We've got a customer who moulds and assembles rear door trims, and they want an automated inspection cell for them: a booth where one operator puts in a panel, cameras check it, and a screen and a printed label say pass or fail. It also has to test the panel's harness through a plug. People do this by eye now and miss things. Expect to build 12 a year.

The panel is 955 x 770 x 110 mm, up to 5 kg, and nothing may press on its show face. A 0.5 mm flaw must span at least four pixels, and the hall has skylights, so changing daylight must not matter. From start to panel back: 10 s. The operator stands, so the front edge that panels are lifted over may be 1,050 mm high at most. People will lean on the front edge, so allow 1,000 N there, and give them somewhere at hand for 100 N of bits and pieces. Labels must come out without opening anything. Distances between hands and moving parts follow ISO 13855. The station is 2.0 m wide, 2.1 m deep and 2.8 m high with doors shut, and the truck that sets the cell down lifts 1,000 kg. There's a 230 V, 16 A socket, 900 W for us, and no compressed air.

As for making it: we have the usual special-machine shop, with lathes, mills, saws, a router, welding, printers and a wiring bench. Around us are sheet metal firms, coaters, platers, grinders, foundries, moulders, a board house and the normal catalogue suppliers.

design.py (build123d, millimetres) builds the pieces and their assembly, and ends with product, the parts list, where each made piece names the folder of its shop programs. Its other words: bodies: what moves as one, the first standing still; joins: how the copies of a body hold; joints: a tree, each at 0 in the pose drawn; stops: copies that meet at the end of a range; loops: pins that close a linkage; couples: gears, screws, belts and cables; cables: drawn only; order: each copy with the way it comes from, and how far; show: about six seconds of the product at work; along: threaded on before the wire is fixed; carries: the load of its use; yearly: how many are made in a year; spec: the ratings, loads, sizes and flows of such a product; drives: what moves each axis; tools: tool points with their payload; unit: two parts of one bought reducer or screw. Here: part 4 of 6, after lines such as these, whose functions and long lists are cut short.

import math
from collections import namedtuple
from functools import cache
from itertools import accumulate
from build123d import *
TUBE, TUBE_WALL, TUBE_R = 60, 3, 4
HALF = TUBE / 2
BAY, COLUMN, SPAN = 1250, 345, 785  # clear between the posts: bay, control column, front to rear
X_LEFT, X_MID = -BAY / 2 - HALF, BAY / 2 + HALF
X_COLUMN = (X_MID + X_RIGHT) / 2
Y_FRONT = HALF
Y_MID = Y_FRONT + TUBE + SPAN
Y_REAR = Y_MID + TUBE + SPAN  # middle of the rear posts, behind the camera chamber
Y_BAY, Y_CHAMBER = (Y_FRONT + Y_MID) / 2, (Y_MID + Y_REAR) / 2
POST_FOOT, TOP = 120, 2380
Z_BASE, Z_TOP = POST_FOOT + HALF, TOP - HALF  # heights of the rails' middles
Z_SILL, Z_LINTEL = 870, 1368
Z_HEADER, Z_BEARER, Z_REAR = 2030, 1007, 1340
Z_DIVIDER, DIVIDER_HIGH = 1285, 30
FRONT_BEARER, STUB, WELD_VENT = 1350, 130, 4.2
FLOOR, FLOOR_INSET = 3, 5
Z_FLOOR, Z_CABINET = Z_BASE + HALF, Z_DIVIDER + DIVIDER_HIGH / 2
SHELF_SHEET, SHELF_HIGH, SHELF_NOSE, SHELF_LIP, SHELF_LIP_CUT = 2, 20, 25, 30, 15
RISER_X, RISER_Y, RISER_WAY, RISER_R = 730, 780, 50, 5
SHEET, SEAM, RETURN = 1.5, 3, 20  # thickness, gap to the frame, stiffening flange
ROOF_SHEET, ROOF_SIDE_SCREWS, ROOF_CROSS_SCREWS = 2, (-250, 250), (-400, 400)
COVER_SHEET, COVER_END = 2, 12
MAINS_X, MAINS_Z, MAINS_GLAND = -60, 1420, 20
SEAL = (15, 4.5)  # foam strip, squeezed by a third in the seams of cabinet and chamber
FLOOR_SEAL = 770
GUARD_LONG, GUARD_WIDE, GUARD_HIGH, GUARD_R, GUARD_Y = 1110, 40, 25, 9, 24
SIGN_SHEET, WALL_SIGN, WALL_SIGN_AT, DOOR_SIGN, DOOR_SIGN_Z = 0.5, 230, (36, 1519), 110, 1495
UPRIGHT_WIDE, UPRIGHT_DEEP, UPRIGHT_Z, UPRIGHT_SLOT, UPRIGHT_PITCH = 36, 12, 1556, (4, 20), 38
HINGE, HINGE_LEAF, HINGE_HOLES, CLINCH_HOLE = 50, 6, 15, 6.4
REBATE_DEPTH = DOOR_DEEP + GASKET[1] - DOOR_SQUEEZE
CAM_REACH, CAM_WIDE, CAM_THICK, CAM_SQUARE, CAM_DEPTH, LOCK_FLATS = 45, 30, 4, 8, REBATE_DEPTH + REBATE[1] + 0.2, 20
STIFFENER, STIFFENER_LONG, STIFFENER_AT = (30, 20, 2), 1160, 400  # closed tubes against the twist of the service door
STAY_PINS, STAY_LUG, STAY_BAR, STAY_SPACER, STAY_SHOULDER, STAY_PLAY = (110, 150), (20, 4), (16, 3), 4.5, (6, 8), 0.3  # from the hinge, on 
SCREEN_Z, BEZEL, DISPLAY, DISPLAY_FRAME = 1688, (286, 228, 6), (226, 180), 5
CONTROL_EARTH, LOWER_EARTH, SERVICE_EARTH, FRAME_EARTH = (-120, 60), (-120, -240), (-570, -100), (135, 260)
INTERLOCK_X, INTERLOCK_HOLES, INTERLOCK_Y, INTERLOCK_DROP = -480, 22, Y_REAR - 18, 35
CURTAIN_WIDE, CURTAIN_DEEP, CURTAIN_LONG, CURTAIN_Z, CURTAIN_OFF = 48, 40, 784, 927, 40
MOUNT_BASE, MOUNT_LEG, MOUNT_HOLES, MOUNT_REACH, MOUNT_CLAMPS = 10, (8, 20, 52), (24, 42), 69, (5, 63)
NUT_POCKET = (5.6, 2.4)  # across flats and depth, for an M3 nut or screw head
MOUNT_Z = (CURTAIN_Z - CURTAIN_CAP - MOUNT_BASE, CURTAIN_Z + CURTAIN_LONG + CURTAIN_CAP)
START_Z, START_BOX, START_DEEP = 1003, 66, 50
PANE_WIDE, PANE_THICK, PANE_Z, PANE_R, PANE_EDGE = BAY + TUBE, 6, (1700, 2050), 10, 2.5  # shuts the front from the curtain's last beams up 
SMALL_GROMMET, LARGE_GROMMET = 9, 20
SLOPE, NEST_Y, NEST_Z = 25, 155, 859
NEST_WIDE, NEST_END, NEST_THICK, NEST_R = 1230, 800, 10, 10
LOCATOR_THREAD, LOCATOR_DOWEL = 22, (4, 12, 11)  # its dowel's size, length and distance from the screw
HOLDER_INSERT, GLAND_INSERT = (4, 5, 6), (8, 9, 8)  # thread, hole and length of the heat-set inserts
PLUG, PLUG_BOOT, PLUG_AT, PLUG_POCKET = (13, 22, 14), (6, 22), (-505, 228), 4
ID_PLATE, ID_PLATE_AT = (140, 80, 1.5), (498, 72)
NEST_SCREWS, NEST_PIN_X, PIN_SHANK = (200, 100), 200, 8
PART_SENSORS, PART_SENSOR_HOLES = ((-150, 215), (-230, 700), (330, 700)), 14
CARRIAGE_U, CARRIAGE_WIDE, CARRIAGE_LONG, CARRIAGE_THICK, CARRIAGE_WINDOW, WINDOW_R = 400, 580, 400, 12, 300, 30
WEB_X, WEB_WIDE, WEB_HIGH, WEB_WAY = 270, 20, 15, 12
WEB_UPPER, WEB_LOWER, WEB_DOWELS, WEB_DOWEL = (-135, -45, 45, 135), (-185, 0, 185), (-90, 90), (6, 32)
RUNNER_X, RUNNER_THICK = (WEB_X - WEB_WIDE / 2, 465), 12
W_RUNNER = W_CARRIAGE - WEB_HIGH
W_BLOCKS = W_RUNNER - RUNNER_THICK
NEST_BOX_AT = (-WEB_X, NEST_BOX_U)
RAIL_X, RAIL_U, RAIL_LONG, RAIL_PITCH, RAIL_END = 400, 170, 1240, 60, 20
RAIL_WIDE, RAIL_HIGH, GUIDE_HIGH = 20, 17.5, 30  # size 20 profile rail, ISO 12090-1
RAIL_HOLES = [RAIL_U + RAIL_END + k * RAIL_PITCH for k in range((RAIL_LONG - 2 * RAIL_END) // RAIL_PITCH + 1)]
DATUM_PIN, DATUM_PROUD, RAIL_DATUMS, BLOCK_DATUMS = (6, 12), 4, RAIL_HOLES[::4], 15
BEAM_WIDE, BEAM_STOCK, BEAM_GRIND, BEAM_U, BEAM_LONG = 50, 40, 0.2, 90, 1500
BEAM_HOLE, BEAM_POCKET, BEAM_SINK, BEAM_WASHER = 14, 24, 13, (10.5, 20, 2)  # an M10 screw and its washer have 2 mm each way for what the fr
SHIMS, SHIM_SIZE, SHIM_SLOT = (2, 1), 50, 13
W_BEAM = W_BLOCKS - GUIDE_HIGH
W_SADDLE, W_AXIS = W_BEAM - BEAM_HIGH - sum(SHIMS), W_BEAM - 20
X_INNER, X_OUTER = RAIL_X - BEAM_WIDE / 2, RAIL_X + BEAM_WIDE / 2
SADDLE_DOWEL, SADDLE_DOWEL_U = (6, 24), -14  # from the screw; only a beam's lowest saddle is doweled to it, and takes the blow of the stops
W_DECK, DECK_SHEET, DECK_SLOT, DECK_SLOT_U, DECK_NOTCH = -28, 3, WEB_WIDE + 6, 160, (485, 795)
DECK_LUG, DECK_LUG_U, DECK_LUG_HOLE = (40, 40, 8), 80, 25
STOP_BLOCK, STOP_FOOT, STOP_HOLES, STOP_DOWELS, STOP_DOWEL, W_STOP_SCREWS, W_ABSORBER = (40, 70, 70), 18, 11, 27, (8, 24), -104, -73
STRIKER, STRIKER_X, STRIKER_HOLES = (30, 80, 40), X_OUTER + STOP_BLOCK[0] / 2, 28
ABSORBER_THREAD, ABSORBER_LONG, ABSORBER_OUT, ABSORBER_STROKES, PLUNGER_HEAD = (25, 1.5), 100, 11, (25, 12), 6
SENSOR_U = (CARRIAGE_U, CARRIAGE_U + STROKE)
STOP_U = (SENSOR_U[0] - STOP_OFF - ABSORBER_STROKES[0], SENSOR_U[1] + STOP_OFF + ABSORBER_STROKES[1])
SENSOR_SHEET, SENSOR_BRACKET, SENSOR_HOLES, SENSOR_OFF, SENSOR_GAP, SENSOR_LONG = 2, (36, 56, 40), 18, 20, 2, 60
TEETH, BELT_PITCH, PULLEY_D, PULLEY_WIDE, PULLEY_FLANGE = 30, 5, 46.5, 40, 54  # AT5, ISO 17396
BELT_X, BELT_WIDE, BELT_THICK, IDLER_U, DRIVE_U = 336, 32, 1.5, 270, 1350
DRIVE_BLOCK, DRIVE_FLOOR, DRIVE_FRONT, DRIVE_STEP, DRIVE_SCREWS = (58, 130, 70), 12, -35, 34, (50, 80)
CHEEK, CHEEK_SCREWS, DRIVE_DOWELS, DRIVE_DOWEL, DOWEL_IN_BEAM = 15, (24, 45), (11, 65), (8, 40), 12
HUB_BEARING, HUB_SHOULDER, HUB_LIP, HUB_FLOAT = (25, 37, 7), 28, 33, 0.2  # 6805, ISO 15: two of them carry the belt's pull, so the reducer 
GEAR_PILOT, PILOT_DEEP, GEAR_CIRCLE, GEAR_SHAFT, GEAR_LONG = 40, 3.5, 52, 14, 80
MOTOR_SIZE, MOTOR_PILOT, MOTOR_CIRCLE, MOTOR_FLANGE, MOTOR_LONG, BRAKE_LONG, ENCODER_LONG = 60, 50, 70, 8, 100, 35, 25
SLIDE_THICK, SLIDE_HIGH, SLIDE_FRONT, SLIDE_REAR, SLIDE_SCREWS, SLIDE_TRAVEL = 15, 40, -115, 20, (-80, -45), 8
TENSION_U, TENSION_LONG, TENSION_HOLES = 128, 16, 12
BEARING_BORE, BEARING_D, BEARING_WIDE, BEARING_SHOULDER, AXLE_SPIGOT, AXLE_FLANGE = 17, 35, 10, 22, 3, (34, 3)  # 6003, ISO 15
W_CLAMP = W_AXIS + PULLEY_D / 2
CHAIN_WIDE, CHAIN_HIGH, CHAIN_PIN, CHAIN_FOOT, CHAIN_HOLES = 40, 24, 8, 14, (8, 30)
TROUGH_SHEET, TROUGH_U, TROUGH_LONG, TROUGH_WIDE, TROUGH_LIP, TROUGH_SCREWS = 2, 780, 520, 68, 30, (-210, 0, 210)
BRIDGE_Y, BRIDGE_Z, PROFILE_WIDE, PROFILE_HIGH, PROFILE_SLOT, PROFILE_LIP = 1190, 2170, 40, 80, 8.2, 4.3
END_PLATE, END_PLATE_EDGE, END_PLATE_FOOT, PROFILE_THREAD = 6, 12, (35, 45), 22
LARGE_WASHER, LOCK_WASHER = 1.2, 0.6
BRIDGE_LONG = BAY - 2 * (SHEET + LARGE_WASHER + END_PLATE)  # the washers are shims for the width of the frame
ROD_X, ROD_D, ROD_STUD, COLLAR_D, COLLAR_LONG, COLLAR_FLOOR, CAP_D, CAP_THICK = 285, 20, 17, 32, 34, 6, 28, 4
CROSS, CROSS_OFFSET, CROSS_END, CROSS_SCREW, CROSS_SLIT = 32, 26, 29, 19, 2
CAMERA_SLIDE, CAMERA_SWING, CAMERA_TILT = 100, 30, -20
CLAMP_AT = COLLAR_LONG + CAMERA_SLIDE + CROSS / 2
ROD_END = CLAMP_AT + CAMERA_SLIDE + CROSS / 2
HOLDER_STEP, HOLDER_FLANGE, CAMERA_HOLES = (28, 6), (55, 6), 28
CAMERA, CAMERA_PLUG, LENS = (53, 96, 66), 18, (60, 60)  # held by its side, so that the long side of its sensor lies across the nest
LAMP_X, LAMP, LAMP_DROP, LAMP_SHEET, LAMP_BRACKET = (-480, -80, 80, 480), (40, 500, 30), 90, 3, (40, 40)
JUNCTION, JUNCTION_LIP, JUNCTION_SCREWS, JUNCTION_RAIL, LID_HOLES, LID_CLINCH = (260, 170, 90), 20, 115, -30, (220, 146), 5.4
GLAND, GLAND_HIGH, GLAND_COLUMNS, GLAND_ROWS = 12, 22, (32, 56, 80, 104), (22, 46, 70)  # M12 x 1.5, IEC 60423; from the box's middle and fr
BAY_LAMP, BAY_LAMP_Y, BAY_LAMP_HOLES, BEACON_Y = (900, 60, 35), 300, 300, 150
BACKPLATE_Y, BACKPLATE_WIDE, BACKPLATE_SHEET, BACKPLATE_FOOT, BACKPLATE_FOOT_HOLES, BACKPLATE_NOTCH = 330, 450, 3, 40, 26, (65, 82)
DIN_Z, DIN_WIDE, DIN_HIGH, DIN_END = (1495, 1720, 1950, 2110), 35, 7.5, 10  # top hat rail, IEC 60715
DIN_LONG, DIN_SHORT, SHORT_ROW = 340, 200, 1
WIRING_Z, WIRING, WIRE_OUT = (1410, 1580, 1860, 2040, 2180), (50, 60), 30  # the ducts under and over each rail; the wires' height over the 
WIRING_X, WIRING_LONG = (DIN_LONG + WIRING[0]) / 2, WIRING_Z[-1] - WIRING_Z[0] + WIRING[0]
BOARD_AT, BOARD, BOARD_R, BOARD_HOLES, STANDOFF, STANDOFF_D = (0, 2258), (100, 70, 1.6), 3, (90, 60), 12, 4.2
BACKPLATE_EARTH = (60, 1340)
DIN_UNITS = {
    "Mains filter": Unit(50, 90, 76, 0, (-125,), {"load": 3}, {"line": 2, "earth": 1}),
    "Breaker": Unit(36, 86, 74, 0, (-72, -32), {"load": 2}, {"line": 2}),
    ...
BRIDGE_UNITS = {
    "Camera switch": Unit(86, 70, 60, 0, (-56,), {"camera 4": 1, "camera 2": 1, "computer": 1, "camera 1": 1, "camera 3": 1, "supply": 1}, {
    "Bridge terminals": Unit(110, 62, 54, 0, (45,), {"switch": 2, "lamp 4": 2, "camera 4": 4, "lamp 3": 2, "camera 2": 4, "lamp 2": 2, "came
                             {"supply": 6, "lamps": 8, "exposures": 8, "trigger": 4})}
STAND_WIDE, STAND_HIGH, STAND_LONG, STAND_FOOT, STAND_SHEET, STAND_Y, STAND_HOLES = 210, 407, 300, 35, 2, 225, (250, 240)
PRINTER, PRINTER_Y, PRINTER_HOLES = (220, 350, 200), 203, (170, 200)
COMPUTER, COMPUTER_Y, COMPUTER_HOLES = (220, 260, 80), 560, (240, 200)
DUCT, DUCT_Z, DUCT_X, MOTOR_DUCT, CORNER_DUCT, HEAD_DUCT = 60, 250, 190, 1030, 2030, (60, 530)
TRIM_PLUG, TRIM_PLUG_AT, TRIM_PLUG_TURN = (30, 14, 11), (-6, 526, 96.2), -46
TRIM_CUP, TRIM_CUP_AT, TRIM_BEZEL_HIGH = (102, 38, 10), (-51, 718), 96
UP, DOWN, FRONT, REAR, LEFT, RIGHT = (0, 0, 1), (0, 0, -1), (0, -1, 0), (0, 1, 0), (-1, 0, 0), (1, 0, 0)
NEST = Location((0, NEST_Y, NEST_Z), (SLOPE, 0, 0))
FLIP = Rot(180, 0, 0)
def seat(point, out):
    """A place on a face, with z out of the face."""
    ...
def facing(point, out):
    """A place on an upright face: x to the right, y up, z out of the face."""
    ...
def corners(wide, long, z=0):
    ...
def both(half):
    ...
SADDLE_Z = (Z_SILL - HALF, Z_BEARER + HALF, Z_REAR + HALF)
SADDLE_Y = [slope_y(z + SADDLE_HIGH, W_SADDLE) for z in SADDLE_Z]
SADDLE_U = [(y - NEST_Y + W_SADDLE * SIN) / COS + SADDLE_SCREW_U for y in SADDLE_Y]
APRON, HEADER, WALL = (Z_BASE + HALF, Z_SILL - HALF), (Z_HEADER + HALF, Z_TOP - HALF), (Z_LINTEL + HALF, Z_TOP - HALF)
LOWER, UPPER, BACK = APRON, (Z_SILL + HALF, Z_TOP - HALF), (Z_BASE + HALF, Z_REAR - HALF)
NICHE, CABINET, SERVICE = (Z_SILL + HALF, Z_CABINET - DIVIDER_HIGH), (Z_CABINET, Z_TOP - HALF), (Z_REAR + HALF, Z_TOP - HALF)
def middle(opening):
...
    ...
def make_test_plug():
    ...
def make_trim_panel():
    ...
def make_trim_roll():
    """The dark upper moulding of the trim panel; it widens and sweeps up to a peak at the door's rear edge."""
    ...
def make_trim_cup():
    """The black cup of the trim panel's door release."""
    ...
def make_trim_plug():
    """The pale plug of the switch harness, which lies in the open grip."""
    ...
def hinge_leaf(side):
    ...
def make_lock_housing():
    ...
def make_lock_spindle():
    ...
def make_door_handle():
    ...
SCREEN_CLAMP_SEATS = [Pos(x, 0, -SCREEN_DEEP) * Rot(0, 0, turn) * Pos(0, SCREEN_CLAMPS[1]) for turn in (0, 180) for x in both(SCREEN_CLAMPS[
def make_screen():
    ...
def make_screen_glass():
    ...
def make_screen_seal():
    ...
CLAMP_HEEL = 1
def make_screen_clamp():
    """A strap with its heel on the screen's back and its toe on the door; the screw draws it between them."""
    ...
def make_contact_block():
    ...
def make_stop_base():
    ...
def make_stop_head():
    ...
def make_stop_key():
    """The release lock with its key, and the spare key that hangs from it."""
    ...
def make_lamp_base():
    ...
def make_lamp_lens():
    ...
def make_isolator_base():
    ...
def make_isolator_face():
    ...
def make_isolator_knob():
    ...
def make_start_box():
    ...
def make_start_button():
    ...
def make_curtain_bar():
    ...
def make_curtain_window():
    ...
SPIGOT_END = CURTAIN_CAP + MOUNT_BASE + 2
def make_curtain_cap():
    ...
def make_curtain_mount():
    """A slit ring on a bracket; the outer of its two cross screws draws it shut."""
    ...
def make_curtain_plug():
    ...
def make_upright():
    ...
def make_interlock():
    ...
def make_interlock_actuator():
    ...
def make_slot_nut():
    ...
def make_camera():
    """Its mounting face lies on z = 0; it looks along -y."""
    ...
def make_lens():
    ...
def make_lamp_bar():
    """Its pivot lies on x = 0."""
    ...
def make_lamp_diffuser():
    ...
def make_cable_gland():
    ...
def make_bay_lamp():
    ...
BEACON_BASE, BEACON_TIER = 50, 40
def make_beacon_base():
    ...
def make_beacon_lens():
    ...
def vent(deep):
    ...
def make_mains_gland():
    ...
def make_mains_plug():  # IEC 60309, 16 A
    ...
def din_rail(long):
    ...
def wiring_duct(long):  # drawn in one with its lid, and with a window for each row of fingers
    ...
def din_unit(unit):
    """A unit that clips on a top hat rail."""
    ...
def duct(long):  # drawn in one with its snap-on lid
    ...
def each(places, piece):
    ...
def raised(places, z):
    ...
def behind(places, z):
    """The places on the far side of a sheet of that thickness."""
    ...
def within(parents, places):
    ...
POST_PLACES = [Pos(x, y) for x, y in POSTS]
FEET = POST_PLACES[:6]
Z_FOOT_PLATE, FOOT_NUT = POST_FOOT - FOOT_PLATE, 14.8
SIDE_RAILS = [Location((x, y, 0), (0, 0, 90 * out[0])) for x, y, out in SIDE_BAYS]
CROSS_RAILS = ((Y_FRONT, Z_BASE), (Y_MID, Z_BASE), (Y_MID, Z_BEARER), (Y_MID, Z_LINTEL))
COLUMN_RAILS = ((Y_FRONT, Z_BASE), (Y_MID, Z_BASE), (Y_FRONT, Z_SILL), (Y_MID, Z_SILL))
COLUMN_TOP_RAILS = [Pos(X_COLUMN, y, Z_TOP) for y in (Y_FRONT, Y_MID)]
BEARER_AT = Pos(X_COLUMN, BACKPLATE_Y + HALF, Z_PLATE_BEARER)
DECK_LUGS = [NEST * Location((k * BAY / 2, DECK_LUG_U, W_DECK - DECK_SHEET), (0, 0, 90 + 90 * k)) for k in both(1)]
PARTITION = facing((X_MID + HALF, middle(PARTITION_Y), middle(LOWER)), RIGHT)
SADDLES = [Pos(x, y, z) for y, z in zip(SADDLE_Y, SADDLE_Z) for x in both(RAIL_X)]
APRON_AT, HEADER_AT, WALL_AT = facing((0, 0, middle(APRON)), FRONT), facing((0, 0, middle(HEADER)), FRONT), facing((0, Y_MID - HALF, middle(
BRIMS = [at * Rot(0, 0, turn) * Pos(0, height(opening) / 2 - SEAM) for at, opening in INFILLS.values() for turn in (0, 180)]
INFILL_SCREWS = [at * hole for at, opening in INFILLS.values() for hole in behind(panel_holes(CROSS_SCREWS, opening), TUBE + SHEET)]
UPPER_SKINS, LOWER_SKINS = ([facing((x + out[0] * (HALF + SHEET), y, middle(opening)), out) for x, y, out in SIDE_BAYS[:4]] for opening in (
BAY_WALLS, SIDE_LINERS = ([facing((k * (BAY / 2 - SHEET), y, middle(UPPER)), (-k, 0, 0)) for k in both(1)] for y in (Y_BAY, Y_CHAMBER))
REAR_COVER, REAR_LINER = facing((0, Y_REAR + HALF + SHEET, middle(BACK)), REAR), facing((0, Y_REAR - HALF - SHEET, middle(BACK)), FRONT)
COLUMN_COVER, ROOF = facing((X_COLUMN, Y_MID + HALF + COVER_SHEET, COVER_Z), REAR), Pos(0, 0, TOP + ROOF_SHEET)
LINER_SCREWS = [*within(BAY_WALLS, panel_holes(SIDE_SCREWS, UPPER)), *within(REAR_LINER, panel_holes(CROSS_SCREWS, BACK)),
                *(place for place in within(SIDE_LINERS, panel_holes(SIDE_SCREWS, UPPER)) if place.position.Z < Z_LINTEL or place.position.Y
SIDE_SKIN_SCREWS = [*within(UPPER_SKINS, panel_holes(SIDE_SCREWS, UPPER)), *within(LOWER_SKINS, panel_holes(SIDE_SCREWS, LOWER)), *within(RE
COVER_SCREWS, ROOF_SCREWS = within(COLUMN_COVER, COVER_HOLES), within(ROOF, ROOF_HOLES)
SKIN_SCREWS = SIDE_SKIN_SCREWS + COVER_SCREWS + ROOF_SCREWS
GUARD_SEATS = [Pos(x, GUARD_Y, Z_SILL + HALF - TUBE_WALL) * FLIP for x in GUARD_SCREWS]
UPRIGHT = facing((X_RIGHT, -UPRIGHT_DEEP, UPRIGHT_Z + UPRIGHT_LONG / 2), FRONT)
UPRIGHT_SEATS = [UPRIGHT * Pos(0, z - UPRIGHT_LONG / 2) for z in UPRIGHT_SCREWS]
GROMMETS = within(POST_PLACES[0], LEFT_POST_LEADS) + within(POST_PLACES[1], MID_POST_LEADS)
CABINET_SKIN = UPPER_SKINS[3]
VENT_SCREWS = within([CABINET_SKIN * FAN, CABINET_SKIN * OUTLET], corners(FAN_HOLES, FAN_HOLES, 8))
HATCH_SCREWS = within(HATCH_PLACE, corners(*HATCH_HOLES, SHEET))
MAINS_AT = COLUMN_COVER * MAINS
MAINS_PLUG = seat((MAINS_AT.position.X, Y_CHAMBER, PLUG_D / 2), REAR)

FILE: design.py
BEACON = ROOF * Pos(X_COLUMN, BEACON_Y)


def along_flanges(span, sheets):
    return [(name, at * Rot(0, 0, turn) * Pos(span / 2 - SEAM, 0, SEAL[0] / 2 - RETURN)) for name, at in sheets.items() for turn in (0, 180)]


# the foam strips that shut cabinet and chamber: (the sheet that it sticks on, its place)
CABINET_SIDES = {"Cabinet skin-1": CABINET_SKIN, "Bay wall-2": BAY_WALLS[1]}

SEALS = {"Side seal": along_flanges(SPAN, {"Upper skin-2": UPPER_SKINS[1], "Upper skin-3": UPPER_SKINS[2], **CABINET_SIDES}),
         "Lower seal": along_flanges(SPAN, {"Lower skin-2": LOWER_SKINS[1], "Lower skin-3": LOWER_SKINS[2]}),
         "Wall seal": along_flanges(BAY, {"Rear wall-1": WALL_AT}), "Back seal": along_flanges(BAY, {"Rear cover-1": REAR_COVER}),
         "Cover seal": along_flanges(COLUMN, {"Column cover-1": COLUMN_COVER * Pos(0, middle(CABINET) - COVER_Z)}),
         "Floor seal": [(name, at * Plane((0, Z_CABINET + FLOOR / 2 - middle(UPPER), -SHEET), DOWN, FRONT).location) for name, at in CABINET_SIDES.items()]}
SEAL_LONG = {**dict(zip(SEALS, map(flange_long, (UPPER, LOWER, WALL, BACK, CABINET)))), "Floor seal": FLOOR_SEAL}


def seal_copies(name):
    return each([place for _, place in SEALS[name]], foam_strip(SEAL_LONG[name]))


# ---------------------------------------------------------------- doors, curtain and buttons
Door = namedtuple("Door", "at span opening hinges locks earth")
DOORS = {"control": Door(CONTROL_DOOR, COLUMN, CABINET, CONTROL_HINGES, CONTROL_LOCKS, CONTROL_EARTH), "lower": Door(LOWER_DOOR, COLUMN, LOWER, LOWER_HINGES, LOWER_LOCKS, LOWER_EARTH),
         "service": Door(SERVICE_DOOR, BAY, SERVICE, SERVICE_HINGES, SERVICE_LOCKS, SERVICE_EARTH)}
HINGES = [door.at * hinge for door in DOORS.values() for hinge in door.hinges]
LOCKS = [door.at * lock for door in DOORS.values() for lock in door.locks]
LOCK_DOORS = [name for name, door in DOORS.items() for _ in door.locks]
CAM_WASHERS = behind(LOCKS, CAM_DEPTH + CAM_THICK)
GASKETS = {name: door.at * Pos(0, 0, -REBATE_DEPTH) for name, door in DOORS.items()}
SIDE_REBATES = {name: [GASKETS[name] * Location((k * door.span / 2, 0), 90 * k) for k in both(1)] for name, door in DOORS.items()}
CROSS_REBATES = {name: [GASKETS[name] * Location((0, k * height(door.opening) / 2), 90 + 90 * k) for k in both(1)] for name, door in DOORS.items()}
STAY_LUGS = [Pos(end.X, end.Y, Z_STAY) for end in STAY_ENDS]
STAY = STAY_LUGS[0] * Location((0, 0, STAY_SPACER), (0, 0, math.degrees(math.atan2(STAY_SHUT.Y, STAY_SHUT.X))))
STIFFENERS = [SERVICE_DOOR * Pos(0, y, -SHEET - STIFFENER[1] / 2) for y in both(STIFFENER_AT)]
HANDLE_SCREWS = behind(within(SERVICE_DOOR * HANDLE, HANDLE_SEATS), SHEET)
BONDS = [POST_PLACES[1] * LOWER_BOND, POST_PLACES[3] * SERVICE_BOND]
SCREEN_AT, STOP_AT, LAMP_AT, ISOLATOR_AT = within(CONTROL_DOOR, (SCREEN, STOP_BUTTON, PILOT_LAMP, ISOLATOR))
SCREEN_CLAMP_PLACES = within(SCREEN_AT, SCREEN_CLAMP_SEATS)
INTERLOCK = Pos(INTERLOCK_X, INTERLOCK_Y, Z_TOP - HALF) * FLIP
INTERLOCK_SEATS = [Pos(x, 0) for x in both(INTERLOCK_HOLES)]
BAY_FACES = [Location((k * BAY / 2, Y_FRONT, 0), (0, 0, 90 + 90 * k)) for k in both(1)]
CURTAINS = within(BAY_FACES, [Pos(CURTAIN_OFF, 0, CURTAIN_Z)])
CURTAIN_CAPS = within(CURTAINS, [FLIP, Pos(0, 0, CURTAIN_LONG)])
MOUNTS = [face * Pos(0, 0, z) for z in MOUNT_Z for face in BAY_FACES]
MOUNT_SCREWS = within(MOUNTS, [seat((MOUNT_LEG[0] - 3, 0, z), RIGHT) for z in MOUNT_HOLES])
RING_SCREWS = [facing(place.position - Vector(0, MOUNT_LEG[1] / 2 - NUT_POCKET[1]), FRONT) for place in within(MOUNTS, [Pos(x, 0, MOUNT_BASE / 2) for x in MOUNT_CLAMPS])]
RING_NUTS = behind(RING_SCREWS, MOUNT_LEG[1] - 2 * NUT_POCKET[1])
START_BOXES = [facing((x, 0, START_Z), FRONT) for x in (X_LEFT, X_MID)]
PANE = facing((0, 0, middle(PANE_Z)), FRONT)
PANE_SEATS = within(PANE, PANE_HOLES)
PANE_WASHERS = raised(PANE_SEATS, PANE_THICK)

# ---------------------------------------------------------------- shuttle
SHIM_PACKS, SADDLE_WASHERS = ([NEST * Pos(x, u, w) for u in SADDLE_U for x in both(RAIL_X)] for w in (W_SADDLE, W_BEAM - BEAM_SINK))
SADDLE_PINS = within(SHIM_PACKS[:2], [Pos(0, SADDLE_DOWEL_U, -SADDLE_DOWEL[1] / 2)])
RAIL_PINS = [NEST * Pos(RAIL_X - (RAIL_WIDE + DATUM_PIN[0]) / 2, u, W_BEAM + DATUM_PROUD - DATUM_PIN[1]) for u in RAIL_DATUMS]
RAIL_SCREWS = [NEST * Pos(x, u, W_BEAM + RAIL_HIGH - 8.5) for x in both(RAIL_X) for u in RAIL_HOLES]
STOPS = [NEST * Location((x, u, W_STOP_SCREWS), (0, 0, turn)) for u, turn in zip(STOP_U, (0, 180)) for x in both(X_OUTER + STOP_BLOCK[0] / 2)]
STOP_SCREWS = [NEST * seat((k * (X_OUTER + STOP_BLOCK[0]), u + du, W_STOP_SCREWS), (k, 0, 0)) for u in STOP_U for k in both(1) for du in both(STOP_HOLES)]
STOP_PINS = [NEST * seat((k * (X_OUTER - DOWEL_IN_BEAM), u + du, W_STOP_SCREWS), (k, 0, 0)) for k in both(1) for u in STOP_U for du in both(STOP_DOWELS)]
ABSORBERS, ABSORBER_NUTS = raised(within(STOPS, [ABSORBER_SEAT]), ABSORBER_OUT), behind(within(STOPS, [ABSORBER_SEAT]), STOP_BLOCK[1])
SENSOR_BRACKETS = [NEST * Pos(X_OUTER, u, W_STOP_SCREWS) for u in SENSOR_U]
SENSOR_SCREWS = within(SENSOR_BRACKETS, [seat((SENSOR_SHEET, u, 0), RIGHT) for u in both(SENSOR_HOLES)])
END_SENSORS = [NEST * Pos(X_OUTER + SENSOR_OFF, u, W_BLOCKS - STRIKER[2] - SENSOR_GAP) for u in SENSOR_U]
SENSOR_NUTS = [bracket * place for place in (Pos(SENSOR_OFF, 0, SENSOR_SHELF + SENSOR_SHEET), Pos(SENSOR_OFF, 0, SENSOR_SHELF) * FLIP) for bracket in SENSOR_BRACKETS]
DRIVE = NEST * Location((X_REDUCER, DRIVE_U, W_AXIS), (0, 90, 0))
MOTOR = DRIVE * Pos(0, 0, -GEAR_LONG)
GEAR_SCREWS, MOTOR_SCREWS = raised(within(DRIVE, GEAR_HOLES), DRIVE_FLOOR), behind(within(MOTOR, MOTOR_HOLES), MOTOR_FLANGE)
DRIVE_SEATS = [DRIVE * Pos(0, u) * FLIP for u in DRIVE_SCREWS]
CHEEK_AT, HUB_BEARINGS = DRIVE * Pos(0, 0, DRIVE_BLOCK[0]), [DRIVE * Pos(0, 0, z) for z in HUB_BEARINGS_AT]
SLIDE, TENSION = (NEST * Location((X_INNER - SLIDE_THICK, u, W_AXIS), (0, -90, 0)) for u in (IDLER_U, TENSION_U))
IDLER = SLIDE * Pos(0, 0, AXLE_COLLAR)
BEARINGS = [IDLER, IDLER * Pos(0, 0, PULLEY_WIDE - BEARING_WIDE)]
SLIDE_WASHERS, WASHER = [SLIDE * Pos(0, u) for u in SLIDE_SCREWS], 1.6
TENSION_SCREWS = [TENSION * Pos(x, 0) for x in both(TENSION_HOLES)]
TROUGH = NEST * Pos(-X_INNER, TROUGH_U + TROUGH_LONG / 2, W_AXIS)
TROUGH_SEATS = [TROUGH * seat((TROUGH_SHEET, u, 0), RIGHT) for u in TROUGH_SCREWS]
LINKS = within(NEST, CHAIN_PINS)
ANCHOR_SCREWS = [LINKS[0] * Pos(x, -CHAIN_HOLES[1], 6 - CHAIN_FOOT) for x in both(CHAIN_HOLES[0])]
TOW_SEATS = [LINKS[-1] * Pos(x, CHAIN_HOLES[1], 6 - CHAIN_FOOT) for x in both(CHAIN_HOLES[0])]
CARRIAGE = NEST * Pos(0, CARRIAGE_U, -NEST_THICK)
RUNNERS = [NEST * Pos(x, CARRIAGE_U, W_RUNNER) for x in both(RAIL_X)]
UNDER_RUNNERS = raised(RUNNERS, -RUNNER_THICK)
WEBS = [CARRIAGE * Pos(x, 0, -CARRIAGE_THICK) for x in both(WEB_X)]
STRIKERS = [NEST * Pos(x, CARRIAGE_U, W_BLOCKS) for x in both(STRIKER_X)]
NEST_SEATS = within(NEST * Pos(0, CARRIAGE_U), NEST_HOLES)
LEAD_HOLDER = NEST * HOLDER

# ---------------------------------------------------------------- camera bridge
BRIDGE = Location((0, BRIDGE_Y, BRIDGE_Z), (SLOPE, 0, 0))
END_PLATES = [facing((k * BRIDGE_LONG / 2, BRIDGE_Y, BRIDGE_Z), (-k, 0, 0)) for k in both(1)]
PROFILE_SCREWS = behind([plate * core for plate, side in zip(END_PLATES, (1, -1)) for core in core_places(side)], END_PLATE)
BRIDGE_SCREWS = [plate * Pos(side * x, y) for plate, side in zip(END_PLATES, (1, -1)) for x, y in END_PLATE_HOLES]
BRIDGE_SHIMS = raised(BRIDGE_SCREWS, -END_PLATE - LARGE_WASHER)
QUARTERS = [(h, s) for s in both(1) for h in both(1)]  # left or right, front or rear
RODS = [BRIDGE * facing((h * ROD_X, s * PROFILE_WIDE / 2, PROFILE_CORES[1]), (0, s, 0)) for h, s in QUARTERS]
CROSS_CLAMPS = [BRIDGE * Location((h * ROD_X, s * (PROFILE_WIDE / 2 + CLAMP_AT), PROFILE_CORES[1]), (0, 0, 90 - 90 * h)) for h, s in QUARTERS]
HOLDERS = [clamp * Location((-CROSS / 2, 0, -CROSS_OFFSET), (h * CAMERA_TILT, 0, 0)) * facing((0, 0, 0), LEFT) for clamp, (h, _) in zip(CROSS_CLAMPS, QUARTERS)]
CAMERAS = raised(HOLDERS, HOLDER_FACE)
LENSES = within(CAMERAS, [seat((0, -CAMERA[1] / 2, CAMERA[2] / 2), FRONT)])
CAMERA_SCREWS = behind(within(CAMERAS, corners(CAMERA_HOLES, CAMERA_HOLES)), HOLDER_FLANGE[1])
CAPS = raised(RODS, ROD_END) + behind(HOLDERS, STUB_LONG)
LAMP_BRACKETS = [BRIDGE * Location((x - math.copysign(LAMP[0] / 2, x), 0, -PROFILE_HIGH / 2), (0, 0, 180 * (x > 0))) for x in LAMP_X]
LAMPS = raised(LAMP_BRACKETS, -LAMP_DROP)
LAMP_NUTS = within(LAMP_BRACKETS, [Pos(LAMP_NUT, 0) * FLIP])
LAMP_PIVOTS = within(LAMP_BRACKETS, [seat((LAMP_SHEET, 0, -LAMP_DROP), RIGHT)])
JUNCTION_AT = BRIDGE * facing((0, PROFILE_WIDE / 2, PROFILE_CORES[0]), REAR)
JUNCTION_NUTS = [JUNCTION_AT * Pos(x, 0) for x in both(JUNCTION_SCREWS)]
BOX_RAIL, BOX_GLANDS = JUNCTION_AT * Pos(0, JUNCTION_RAIL, SHEET), within(JUNCTION_AT, GLANDS.values())
BOX_RAIL_SCREWS, LID_SCREWS = raised(within(JUNCTION_AT, JUNCTION_RAIL_SEATS), 1), raised(within(JUNCTION_AT, LID_SEATS), SHEET)
SLOT_NUTS = RODS + LAMP_NUTS + JUNCTION_NUTS

# ---------------------------------------------------------------- column
BACKPLATE = facing((X_COLUMN, BACKPLATE_Y - BACKPLATE_SHEET, Z_BACKPLATE), FRONT)
EARTH_STUDS = [*(door.at * Pos(*door.earth) * FLIP for door in DOORS.values()),
               BACKPLATE * on_backplate(*BACKPLATE_EARTH, -BACKPLATE_SHEET), Pos(X_COLUMN + FRAME_EARTH[0], FRAME_EARTH[1], Z_CABINET)]
EARTH_WASHERS = [stud * Pos(0, 0, t) for stud, t in zip(EARTH_STUDS, (SHEET, SHEET, SHEET, BACKPLATE_SHEET, FLOOR))]
BACKPLATE_SCREWS = within(BACKPLATE, BACKPLATE_SEATS)
DIN_RAILS = [BACKPLATE * on_backplate(middle(span), z) for span, z in zip(DIN_SPANS, DIN_Z)]
LEVEL_DUCTS = [BACKPLATE * on_backplate(0, z) for z in WIRING_Z]
SIDE_DUCTS = [BACKPLATE * on_backplate(x, (WIRING_Z[0] + WIRING_Z[-1]) / 2) * Rot(0, 0, 90) for x in both(WIRING_X)]
BOARD_RISE = STANDOFF - BACKPLATE_SHEET
STAND, COMPUTER_AT = Pos(X_COLUMN, STAND_Y, Z_FLOOR + FLOOR), Pos(X_COLUMN, COMPUTER_Y, Z_FLOOR + FLOOR)
FLOOR_SCREWS = within(COMPUTER_AT, corners(*COMPUTER_HOLES, 2)) + within(STAND, corners(*STAND_HOLES, STAND_SHEET))
PRINTER_SCREWS = behind(within(STAND, corners(*PRINTER_HOLES, STAND_HIGH)), STAND_SHEET)
DUCT_Y, X_TRUNK, Z_OVERHEAD = Y_REAR - HALF - SHEET - DUCT / 2, BAY / 2 - SHEET - DUCT / 2, Z_TOP - 2

# ---------------------------------------------------------------- a rivet nut for each screw that goes into a 3 mm wall
FRAME_NUTS = [*raised(INFILL_SCREWS + LINER_SCREWS + SIDE_SKIN_SCREWS, -SHEET), *raised(COVER_SCREWS, -COVER_SHEET), *raised(ROOF_SCREWS, -ROOF_SHEET),
              *raised(DECK_REAR_HOLES, -DECK_SHEET), *raised(BRIDGE_SHIMS, -SHEET), *raised(BACKPLATE_SCREWS, -BACKPLATE_SHEET),
              *leaf_holes(HINGES, -1), *raised(MOUNT_SCREWS, 3 - MOUNT_LEG[0]), *BONDS, *raised(FLOOR_SCREWS, -STAND_SHEET), *PANE_SEATS]
SMALL_NUTS = [*within(START_BOXES, start_holes()), *raised(UPRIGHT_SEATS, -UPRIGHT_DEEP), *within(INTERLOCK, INTERLOCK_SEATS)]
GUARD_NUTS, PLATE_NUTS = raised(GUARD_SEATS, -TUBE_WALL), within(BACKPLATE, DIN_SEATS + SERVO_SEATS)


def din_copies(name):
    unit = DIN_UNITS[name]
    return each([BACKPLATE * on_backplate(x, DIN_Z[unit.row]) for x in unit.places], din_unit(unit))


def bridge_unit(name):
    return BOX_RAIL * Pos(BRIDGE_UNITS[name].places[0], 0) * din_unit(BRIDGE_UNITS[name])


if __name__ == "__main__":
    assembly = Compound(children=[
        POST_PLACES[0] * make_left_post(),  # Left post-1
        POST_PLACES[1] * make_middle_post(),  # Middle post-1
        POST_PLACES[2] * make_right_post(),  # Right post-1
        POST_PLACES[3] * make_hinge_post(),  # Hinge post-1
        *each(POST_PLACES[4:], make_plain_post()),  # Plain post
        *each(raised(FEET, Z_FOOT_PLATE), make_foot_plate()),  # Foot plate
        *each(FEET, make_levelling_foot()),  # Levelling foot
        *each(raised(FEET, Z_FOOT_PLATE - FOOT_NUT), nut(16, 24, FOOT_NUT)),  # Foot nut
        *each(raised(SIDE_RAILS, Z_BASE), make_base_side_rail()),  # Base side rail
        *each(raised(SIDE_RAILS, Z_SILL), make_waist_side_rail()),  # Waist side rail
        *each(raised(SIDE_RAILS, Z_TOP), make_top_side_rail()),  # Top side rail
        *each([Pos(0, y, z) for y, z in CROSS_RAILS], make_cross_rail()),  # Cross rail
        Pos(0, Y_FRONT, Z_HEADER) * make_header_rail(),  # Header rail-1
        Pos(0, Y_FRONT, Z_SILL) * make_sill(),  # Sill-1
        *each([Pos(0, y, Z_TOP) for y in (Y_FRONT, Y_MID)], make_top_cross_rail()),  # Top cross rail
        Pos(0, Y_REAR, Z_TOP) * make_door_head_rail(),  # Door head rail-1
        *each([Pos(0, Y_REAR, Z_BASE), Pos(0, Y_REAR, Z_REAR) * FLIP], make_rear_rail()),  # Rear rail
        Pos(0, SADDLE_Y[0], SADDLE_Z[0] - HALF) * make_front_bearer(),  # Front bearer-1
        *each([Location((x, Y_REAR - HALF - STUB / 2, Z_REAR), (0, 0, 90)) for x in both(RAIL_X)], make_stub()),  # Stub
        *each(SADDLES, make_saddle()),  # Saddle
        *each([Pos(X_COLUMN, y, z) for y, z in COLUMN_RAILS], make_column_rail()),  # Column rail
        *each(COLUMN_TOP_RAILS, make_column_top_rail()),  # Column top rail
        BEARER_AT * make_plate_bearer(),  # Plate bearer-1
        *each([Pos(X_COLUMN, y, Z_DIVIDER) for y in (Y_FRONT, Y_MID)], make_divider()),  # Divider
        Pos(X_COLUMN, Y_BAY, Z_FLOOR) * make_column_floor(),  # Column floor-1
        *each([Pos(0, y, POST_FOOT) for y in (Y_BAY, Y_CHAMBER)], make_floor_pan()),  # Floor pan
        Pos(X_COLUMN, Y_BAY, Z_CABINET) * make_cabinet_floor(),  # Cabinet floor-1
        Pos(X_COLUMN, 0, Z_SHELF) * make_shelf(),  # Shelf-1
        Location((RISER_X, RISER_Y, Z_SHELF + RISER_LONG / 2), (0, 90, 0)) * make_cable_riser(),  # Cable riser-1
        PARTITION * make_partition(),  # Partition-1
        *each(DECK_LUGS, make_deck_lug()),  # Deck lug
        *each(SIDE_REBATES["control"], make_control_rebate()),  # Control rebate
        *each(SIDE_REBATES["lower"], make_lower_rebate()),  # Lower rebate
        *each(SIDE_REBATES["service"], make_service_rebate()),  # Service rebate
        *each(CROSS_REBATES["control"] + CROSS_REBATES["lower"], make_column_rebate()),  # Column rebate
        *each(CROSS_REBATES["service"], make_bay_rebate()),  # Bay rebate
        *each(FRAME_NUTS, rivet_nut(5)),  # Frame nut
        *each(SMALL_NUTS, rivet_nut(4)),  # Small frame nut
        Pos(RISER_X, RISER_Y, Z_BACKPLATE) * edge_guard(FLOOR),  # Upper edge guard-1
        Pos(RISER_X, RISER_Y, Z_SHELF) * edge_guard(SHELF_SHEET),  # Lower edge guard-1
        *each(GROMMETS, grommet(SMALL_GROMMET, 5)),  # Small grommet
        POST_PLACES[0] * LEFT_POST_EXIT * grommet(LARGE_GROMMET, 15),  # Large grommet-1

        APRON_AT * make_apron(),  # Apron-1
        HEADER_AT * make_header(),  # Header-1
        WALL_AT * make_rear_wall(),  # Rear wall-1
        *each(BRIMS[:4], make_infill_brim()),  # Infill brim
        *each(BRIMS[4:], make_infill_brim()),  # Wall brim
        *each(INFILL_SCREWS, panel_screw(12)),  # Infill screw
        *each(BAY_WALLS, make_upper_skin()),  # Bay wall
        *each(SIDE_LINERS, make_upper_skin()),  # Side liner
        REAR_LINER * make_rear_liner(),  # Rear liner-1
        *each(LINER_SCREWS, panel_screw(12)),  # Liner screw
        *each(UPPER_SKINS[:3], make_upper_skin()),  # Upper skin
        CABINET_SKIN * make_cabinet_skin(),  # Cabinet skin-1
        *each(LOWER_SKINS, make_lower_skin()),  # Lower skin
        REAR_COVER * make_rear_cover(),  # Rear cover-1
        COLUMN_COVER * make_column_cover(),  # Column cover-1
        ROOF * make_roof(),  # Roof-1
        *each(SKIN_SCREWS, panel_screw(12)),  # Skin screw
        *seal_copies("Side seal"),  # Side seal
        *seal_copies("Lower seal"),  # Lower seal
        *seal_copies("Wall seal"),  # Wall seal
        *seal_copies("Back seal"),  # Back seal
        *seal_copies("Cover seal"),  # Cover seal
        *seal_copies("Floor seal"),  # Floor seal
        Pos() * make_deck(),  # Deck-1
        *each(DECK_FRONT_HOLES + DECK_REAR_HOLES, panel_screw(16)),  # Deck screw
        NEST * Pos(0, DECK_LUG_U, W_DECK - DECK_SHEET - STIFFENER[1] / 2) * make_stiffener(),  # Deck stiffener-1

        HATCH_PLACE * make_hatch(),  # Hatch-1
        *each(behind(HATCH_SCREWS, SHEET + DECK_SHEET), clinch_nut()),  # Hatch nut
        *each(HATCH_SCREWS, button_screw(5, 8)),  # Hatch screw
        Pos(0, GUARD_Y, Z_SILL + HALF + GUARD_HIGH / 2) * make_sill_guard(),  # Sill guard-1
        *each(GUARD_NUTS, rivet_nut(5)),  # Guard nut
        *each(GUARD_SEATS, cap_screw(5, 16)),  # Guard screw
        facing((WALL_SIGN_AT[0], Y_MID - HALF, WALL_SIGN_AT[1]), FRONT) * make_wall_sign(),  # Wall sign-1
        UPRIGHT * make_upright(),  # Slotted upright-1
        *each(UPRIGHT_SEATS, button_screw(4, 25)),  # Upright screw
        Pos(DUCT_X, DUCT_Y, DUCT_Z) * duct(MOTOR_DUCT),  # Motor duct-1
        Pos(X_TRUNK, DUCT_Y, DUCT_Z) * duct(CORNER_DUCT),  # Corner duct-1
        Location((HEAD_DUCT[0], DUCT_Y + SHEET, Z_OVERHEAD), (0, 90, 0)) * duct(height(HEAD_DUCT)),  # Head duct-1
        CABINET_SKIN * FAN * vent(55),  # Filter fan-1
        CABINET_SKIN * OUTLET * vent(15),  # Outlet filter-1
        *each(VENT_SCREWS, button_screw(4, 16)),  # Vent screw
        *each(behind(VENT_SCREWS, 8 + SHEET), lock_nut(4, 7, 3.2, 5)),  # Vent nut
        MAINS_PLUG * make_mains_plug(),  # Mains plug-1
        MAINS_AT * make_mains_gland(),  # Mains gland-1
        MAINS_AT * Pos(0, 0, -COVER_SHEET) * FLIP * nut(MAINS_GLAND, 26, 5),  # Gland nut-1
        Pos(0, BAY_LAMP_Y, TOP) * make_bay_lamp(),  # Bay lamp-1
        *each(within(ROOF, BAY_LAMP_SCREWS), button_screw(5, 10)),  # Bay lamp screw
        BEACON * make_beacon_base(),  # Beacon base-1
        BEACON * Pos(0, 0, BEACON_BASE) * make_beacon_lens(),  # Green beacon-1
        BEACON * Pos(0, 0, BEACON_BASE + BEACON_TIER) * make_beacon_lens(),  # Red beacon-1

        CONTROL_DOOR * make_control_door(),  # Control door-1
        LOWER_DOOR * make_lower_door(),  # Lower door-1
        SERVICE_DOOR * make_service_door(),  # Service door-1
        *each(HINGES, hinge_leaf(-1)),  # Post leaf
        *each(HINGES, hinge_leaf(1)),  # Door leaf
        *each(behind(leaf_holes(HINGES, 1), SHEET), clinch_nut()),  # Clinch nut
        *each(leaf_holes(HINGES, 1, HINGE_LEAF), sunk_screw(5, 12)),  # Door leaf screw
        *each(leaf_holes(HINGES, -1, HINGE_LEAF), sunk_screw(5, 16)),  # Post leaf screw
        GASKETS["control"] * gasket(COLUMN, CABINET),  # Control gasket-1
        GASKETS["lower"] * gasket(COLUMN, LOWER),  # Lower gasket-1
        GASKETS["service"] * gasket(BAY, SERVICE),  # Service gasket-1
        *each(STIFFENERS, make_stiffener()),  # Door stiffener
        SERVICE_DOOR * HANDLE * make_door_handle(),  # Door handle-1
        *each(HANDLE_SCREWS, button_screw(5, 10)),  # Handle screw
        *each(STAY_LUGS, make_stay_lug()),  # Stay lug
        *each(STAY_LUGS, ring(STAY_SHOULDER[0] + 0.2, 12, STAY_SPACER)),  # Stay spacer
        STAY * make_door_stay(),  # Door stay-1
        *each(STAY_LUGS, make_shoulder_screw()),  # Stay screw
        *each(BONDS, panel_screw(12)),  # Bond screw
        *each(LOCKS, make_lock_housing()),  # Lock housing
        *each(LOCKS, make_lock_spindle()),  # Lock spindle
        *each(behind(LOCKS, SHEET) + behind([BEACON], ROOF_SHEET), nut(22, 27, 5)),  # Panel nut
        *each(raised(LOCKS, -CAM_DEPTH), make_lock_cam()),  # Lock cam
        *each(CAM_WASHERS + BRIDGE_SHIMS + PANE_WASHERS, ring(5.3, 15, LARGE_WASHER)),  # Large washer
        *each(raised(CAM_WASHERS, LARGE_WASHER), ring(5.3, 10, LOCK_WASHER)),  # Lock washer
        *each(raised(CAM_WASHERS, LARGE_WASHER + LOCK_WASHER), cap_screw(5, 10)),  # Cam screw
        SCREEN_AT * make_screen(),  # Touch screen-1
        SCREEN_AT * Pos(0, 0, BEZEL[2] - 4) * make_screen_glass(),  # Screen glass-1
        SCREEN_AT * Pos(0, 0, BEZEL[2] - 4) * make_screen_seal(),  # Screen frame-1
        *each(SCREEN_CLAMP_PLACES, make_screen_clamp()),  # Screen clamp
        *each(behind(SCREEN_CLAMP_PLACES, 4 + CLAMP_HEEL), cap_screw(4, 12)),  # Screen screw
        STOP_AT * make_stop_base(),  # Stop base-1
        STOP_AT * make_stop_head(),  # Stop head-1
        STOP_AT * make_stop_key(),  # Stop key-1
        LAMP_AT * make_lamp_base(),  # Pilot lamp-1
        LAMP_AT * Pos(0, 0, 8) * make_lamp_lens(),  # Pilot lens-1
        ISOLATOR_AT * make_isolator_base(),  # Isolator base-1
        ISOLATOR_AT * Pos(0, 0, 5) * make_isolator_face(),  # Isolator face-1
        ISOLATOR_AT * make_isolator_knob(),  # Isolator knob-1
        STOP_AT * Pos(0, 0, -SHEET) * FLIP * make_contact_block(),  # Stop contacts-1
        LAMP_AT * Pos(0, 0, -SHEET) * FLIP * make_contact_block(),  # Pilot holder-1
        ISOLATOR_AT * Pos(0, 0, -SHEET) * FLIP * make_contact_block(),  # Isolator contacts-1
        facing((X_COLUMN, 0, DOOR_SIGN_Z), FRONT) * make_door_sign(),  # Door sign-1
        INTERLOCK * make_interlock(),  # Interlock switch-1
        *each(raised(within(INTERLOCK, INTERLOCK_SEATS), 20), cap_screw(4, 30)),  # Interlock screw
        SERVICE_DOOR * ACTUATOR * Pos(0, 0, -SHEET) * make_interlock_actuator(),  # Interlock actuator-1
        *each(within(SERVICE_DOOR * ACTUATOR, INTERLOCK_SEATS), button_screw(4, 10)),  # Actuator screw

        *each(CURTAINS, make_curtain_bar()),  # Curtain bar
        *each(CURTAINS, make_curtain_window()),  # Curtain window
        *each(CURTAIN_CAPS, make_curtain_cap()),  # Curtain cap
        *each(raised(CURTAINS, CURTAIN_LONG + SPIGOT_END), make_curtain_plug()),  # Curtain plug
        *each(MOUNTS, make_curtain_mount()),  # Curtain mount
        *each(MOUNT_SCREWS, cap_screw(5, 16)),  # Mount screw
        *each(RING_SCREWS, cap_screw(3, 20)),  # Ring screw
        *each(RING_NUTS, nut(3, 5.5, 2.4)),  # Ring nut
        PANE * make_curtain_pane(),  # Curtain pane-1
        *each(raised(PANE_WASHERS, LARGE_WASHER), button_screw(5, 20)),  # Pane screw
        *each(START_BOXES, make_start_box()),  # Start box
        *each(START_BOXES, make_start_button()),  # Start button
        *each(within(START_BOXES, start_holes(START_DEEP - 5)), cap_screw(4, 55)),  # Start box screw

        NEST * Pos(-RAIL_X, BEAM_U, W_BEAM) * make_left_beam(),  # Left beam-1
        NEST * Pos(RAIL_X, BEAM_U, W_BEAM) * make_right_beam(),  # Right beam-1
        *each(SADDLE_PINS, dowel(*SADDLE_DOWEL)),  # Saddle dowel
        *each(SHIM_PACKS, slotted_shim(SHIMS[0])),  # Thick shim
        *each(raised(SHIM_PACKS, SHIMS[0]), slotted_shim(SHIMS[1])),  # Thin shim
        *each(SADDLE_WASHERS, ring(*BEAM_WASHER)),  # Saddle washer
        *each(raised(SADDLE_WASHERS, BEAM_WASHER[2]), cap_screw(10, 45)),  # Saddle screw
        *each(RAIL_PINS, dowel(*DATUM_PIN)),  # Rail pin
        *each([NEST * Pos(x, RAIL_U, W_BEAM) for x in both(RAIL_X)], make_guide_rail()),  # Guide rail
        *each(RAIL_SCREWS, cap_screw(5, 16)),  # Rail screw
        *each(within(UNDER_RUNNERS, BLOCK_PLACES), make_guide_block()),  # Guide block
        *each(STOPS, make_stop_block()),  # Stop block
        *each(STOP_SCREWS, cap_screw(8, 50)),  # Stop screw
        *each(STOP_PINS, dowel(*STOP_DOWEL)),  # Stop dowel
        *each(ABSORBERS[:2], absorber(ABSORBER_STROKES[0])),  # Lower absorber
        *each(ABSORBERS[:2], plunger(ABSORBER_STROKES[0])),  # Lower plunger
        *each(ABSORBERS[2:], absorber(ABSORBER_STROKES[1])),  # Upper absorber
        *each(ABSORBERS[2:], plunger(ABSORBER_STROKES[1])),  # Upper plunger
        *each(ABSORBER_NUTS, nut(ABSORBER_THREAD[0], 30, 8)),  # Absorber nut
        *each(SENSOR_BRACKETS, make_sensor_bracket()),  # Sensor bracket
        *each(SENSOR_SCREWS, button_screw(5, 10)),  # Bracket screw
        END_SENSORS[0] * make_end_sensor(),  # Home switch-1
        END_SENSORS[1] * make_end_sensor(),  # End sensor-1
        *each(SENSOR_NUTS, nut(12, 17, 4)),  # Sensor nut
        DRIVE * make_drive_block(),  # Drive block-1
        CHEEK_AT * make_bearing_cheek(),  # Bearing cheek-1
        *each(raised(within(CHEEK_AT, DRIVE_PINS), -DOWEL_IN_BLOCK), dowel(*DRIVE_DOWEL)),  # Drive dowel
        *each(raised(within(CHEEK_AT, CHEEK_HOLES), CHEEK), sunk_screw(6, 25)),  # Cheek screw
        *each(DRIVE_SEATS, cap_screw(8, 90)),  # Drive screw
        DRIVE * make_reducer_housing(),  # Reducer housing-1
        DRIVE * make_reducer_output(),  # Reducer output-1
        DRIVE * make_reducer_input(),  # Reducer input-1
        DRIVE * HUB_SCREW * cap_screw(4, 12),  # Hub screw-1
        *each(GEAR_SCREWS, sunk_screw(5, 20)),  # Reducer screw
        MOTOR * make_motor_stator(),  # Motor stator-1
        MOTOR * make_motor_rotor(),  # Motor rotor-1
        MOTOR * Pos(0, 0, -MOTOR_LONG) * make_motor_brake(),  # Motor brake-1
        MOTOR * Pos(0, 0, -MOTOR_LONG - BRAKE_LONG) * make_motor_encoder(),  # Motor encoder-1
        *each(MOTOR_SCREWS, cap_screw(5, 16)),  # Motor screw
        DRIVE * make_shaft_key(),  # Shaft key-1
        DRIVE * Pos(0, 0, PULLEY_AT) * make_drive_pulley(),  # Drive pulley-1
        *each(HUB_BEARINGS, ring(HUB_BEARING[0], 28.8, HUB_BEARING[2])),  # Hub inner ring
        *each(HUB_BEARINGS, ring(29.4, *HUB_BEARING[1:])),  # Hub outer ring
        NEST * Pos(BELT_X, (IDLER_U + DRIVE_U) / 2, W_AXIS) * make_belt(),  # Timing belt-1
        SLIDE * make_idler_slide(),  # Idler slide-1
        SLIDE * make_idler_axle(),  # Idler axle-1
        IDLER * make_idler(),  # Idler-1
        *each(BEARINGS, ring(BEARING_BORE, 22.8, BEARING_WIDE)),  # Bearing inner ring
        *each(BEARINGS, ring(23.4, BEARING_D, BEARING_WIDE)),  # Bearing outer ring
        IDLER * Pos(0, 0, BEARING_WIDE) * make_idler_spacer(),  # Idler spacer-1
        IDLER * Pos(0, 0, PULLEY_WIDE) * ring(AXLE_BORE, BEARING_SHOULDER, AXLE_WASHER),  # Axle washer-1
        *each([*SLIDE_WASHERS, *raised(LAMP_NUTS, LAMP_SHEET)], ring(8.4, 16, WASHER)),  # Washer
        IDLER * Pos(0, 0, PULLEY_WIDE + AXLE_WASHER) * cap_screw(10, 65),  # Axle screw-1
        *each(raised(SLIDE_WASHERS, WASHER), cap_screw(8, 30)),  # Slide screw
        TENSION * make_tension_block(),  # Tension block-1
        *each(TENSION_SCREWS, cap_screw(6, 25)),  # Tension block screw
        TENSION * seat((0, -TENSION_LONG / 2, -SLIDE_THICK / 2), FRONT) * cap_screw(6, 45),  # Jack screw-1
        TROUGH * make_chain_trough(),  # Chain trough-1
        *each(TROUGH_SEATS, button_screw(5, 10)),  # Trough screw
        LINKS[0] * make_chain_anchor(),  # Chain anchor-1
        *each(ANCHOR_SCREWS, button_screw(5, 16)),  # Anchor screw
        *each(behind(ANCHOR_SCREWS, 6 + TROUGH_SHEET), lock_nut(5, 8, 4.7, 6.2)),  # Anchor nut
        *each(LINKS[:-1], make_chain_link()),  # Chain link
        LINKS[-1] * make_chain_driver(),  # Chain driver-1

        RUNNERS[0] * make_left_runner(),  # Left runner-1
        RUNNERS[1] * make_right_runner(),  # Right runner-1
        *each(raised(within(RUNNERS, BLOCK_SCREWS), -M5_SINK), cap_screw(5, 12)),  # Block screw
        *each(raised(within(UNDER_RUNNERS[1], BLOCK_PINS), -DATUM_PIN[1] / 2), dowel(*DATUM_PIN)),  # Block pin
        *each(STRIKERS, make_striker()),  # Striker
        *each(raised(STRIKERS, -STOP_DOWEL[1] / 2), dowel(*STOP_DOWEL)),  # Striker dowel
        *each(raised(within(STRIKERS, STRIKER_SCREWS), RUNNER_THICK - M6_SINK), cap_screw(6, 16)),  # Striker screw
        NEST * Pos(BELT_X, CARRIAGE_U, W_CLAMP) * make_belt_block(),  # Belt block-1
        *each(raised(within(RUNNERS[1] * BELT_BLOCK, BELT_BLOCK_SCREWS), -M6_SINK), cap_screw(6, 16)),  # Belt block screw
        NEST * Pos(BELT_X, CARRIAGE_U, W_CLAMP) * make_clamp_plate(),  # Clamp plate-1
        *each(raised(within(RUNNERS[1], CLAMP_SCREWS), -M5_SINK), cap_screw(5, 40)),  # Belt screw
        *each(TOW_SEATS, cap_screw(5, 20)),  # Tow screw
        *each(WEBS, make_web()),  # Web
        *each(raised(within(WEBS, along_web(WEB_DOWELS)), -(WEB_HIGH + WEB_DOWEL[1]) / 2), dowel(*WEB_DOWEL)),  # Web dowel
        *each(behind(within(WEBS, along_web(WEB_LOWER)), WEB_HIGH + RUNNER_THICK), cap_screw(6, 25)),  # Runner screw
        CARRIAGE * make_carriage(),  # Carriage-1
        *each(raised(within(WEBS, along_web(WEB_UPPER)), CARRIAGE_THICK - M6_SINK), cap_screw(6, 16)),  # Carriage screw
        CARRIAGE * Pos(-NEST_PIN_X, 0) * make_round_pin(),  # Round pin-1
        CARRIAGE * Pos(NEST_PIN_X, 0) * make_diamond_pin(),  # Diamond pin-1
        NEST * make_nest_plate(),  # Nest plate-1
        *each(NEST_SEATS, sunk_screw(8, 20)),  # Nest screw
        *each(within(NEST, LOCATORS[:3]), make_short_locator()),  # Short locator
        *each(within(NEST, LOCATORS[3:]), make_tall_locator()),  # Tall locator
        *each(within(NEST, LOCATOR_SCREWS), sunk_screw(8, 30)),  # Locator screw
        *each(raised(within(NEST, LOCATOR_DOWELS), -LOCATOR_DOWEL[1] / 2), dowel(*LOCATOR_DOWEL[:2])),  # Locator dowel
        *each([NEST * Pos(*at) for at in PART_SENSORS], make_part_sensor()),  # Part sensor
        NEST * Pos(*NEST_BOX_AT) * make_nest_box(),  # Nest box-1
        *each(raised(within(NEST, NEST_M4), 5), cap_screw(4, 12)),  # Sensor screw
        LEAD_HOLDER * make_lead_holder(),  # Lead holder-1
        *each(raised(within(NEST, HOLDER_SEATS), -NEST_THICK), heat_insert(*HOLDER_INSERT)),  # Holder insert
        LEAD_HOLDER * HOLDER_MOUTH * heat_insert(*GLAND_INSERT),  # Gland insert-1
        *each(within(NEST, HOLDER_SEATS), sunk_screw(4, 16)),  # Holder screw
        LEAD_HOLDER * HOLDER_MOUTH * make_lead_gland(),  # Lead gland-1
        NEST * Pos(*PLUG_AT, -PLUG_POCKET) * make_test_plug(),  # Test plug-1
        NEST * Pos(*ID_PLATE_AT) * make_identity_plate(),  # Identity plate-1
        NEST * make_trim_panel(),  # Trim panel-1
        NEST * make_trim_roll(),  # Trim roll-1
        NEST * Pos(*TRIM_CUP_AT, TRIM_BEZEL_HIGH - TRIM_CUP[2]) * make_trim_cup(),  # Trim cup-1
        NEST * Location(TRIM_PLUG_AT, (0, 0, TRIM_PLUG_TURN)) * make_trim_plug(),  # Trim plug-1

        BRIDGE * make_bridge_profile(),  # Bridge profile-1
        END_PLATES[0] * make_left_end_plate(),  # Left end plate-1
        END_PLATES[1] * make_right_end_plate(),  # Right end plate-1
        *each(PROFILE_SCREWS, sunk_screw(8, 25)),  # Profile screw
        *each(BRIDGE_SCREWS, cap_screw(5, 20)),  # Bridge screw
        *each(SLOT_NUTS, make_slot_nut()),  # Slot nut
        *each(RODS, make_rod_collar()),  # Rod collar
        *each(raised(RODS, COLLAR_FLOOR), make_camera_rod()),  # Camera rod
        *each(CROSS_CLAMPS, make_cross_clamp()),  # Cross clamp
        *each(within(CROSS_CLAMPS, CROSS_SEATS), cap_screw(6, 30)),  # Clamp screw
        *each(HOLDERS, make_camera_holder()),  # Camera holder
        *each(CAPS, make_rod_cap()),  # Rod cap
        *each(raised(CAPS, CAP_THICK), button_screw(8, 16)),  # Cap screw
        *each(CAMERAS, make_camera()),  # Camera
        *each(LENSES, make_lens()),  # Lens
        *each(CAMERA_SCREWS, cap_screw(4, 12)),  # Camera screw
        *each(LAMP_BRACKETS, make_lamp_bracket()),  # Lamp bracket
        *each(LAMPS, make_lamp_bar()),  # Lamp bar
        *each(LAMPS, make_lamp_diffuser()),  # Lamp diffuser
        *each(LAMP_PIVOTS, cap_screw(6, 12)),  # Lamp screw
        *each(raised(LAMP_NUTS, LAMP_SHEET + WASHER), button_screw(8, 16)),  # Slot screw
        JUNCTION_AT * make_junction_box(),  # Junction box-1
        *each(raised(JUNCTION_NUTS, SHEET), button_screw(8, 12)),  # Box screw
        *each(BOX_GLANDS, make_cable_gland()),  # Box gland
        *each(behind(BOX_GLANDS, SHEET), nut(GLAND, 17, 5)),  # Box gland nut

        BOX_RAIL * din_rail(DIN_SHORT),  # Box rail-1
        *each(behind(BOX_RAIL_SCREWS, 1 + SHEET), clinch_nut()),  # Box rail nut
        *each(BOX_RAIL_SCREWS, button_screw(5, 8)),  # Box rail screw
        bridge_unit("Camera switch"),  # Camera switch-1
        bridge_unit("Bridge terminals"),  # Bridge terminals-1
        JUNCTION_AT * Pos(0, 0, JUNCTION[2] + SHEET) * make_junction_cover(),  # Junction cover-1
        *each(behind(LID_SCREWS, 2 * SHEET), clinch_nut(4, LID_CLINCH, 7.9)),  # Cover nut
        *each(LID_SCREWS, button_screw(4, 8)),  # Cover screw

        BACKPLATE * make_backplate(),  # Backplate-1
        *each(BACKPLATE_SCREWS, panel_screw(16)),  # Backplate screw
        *each(PLATE_NUTS, rivet_nut(5)),  # Plate nut
        *each(DIN_RAILS[:SHORT_ROW] + DIN_RAILS[SHORT_ROW + 1:], din_rail(DIN_LONG)),  # Top hat rail
        DIN_RAILS[SHORT_ROW] * din_rail(DIN_SHORT),  # Short top hat rail-1
        *each(LEVEL_DUCTS, wiring_duct(DIN_LONG)),  # Level duct
        *each(SIDE_DUCTS, wiring_duct(WIRING_LONG)),  # Side duct
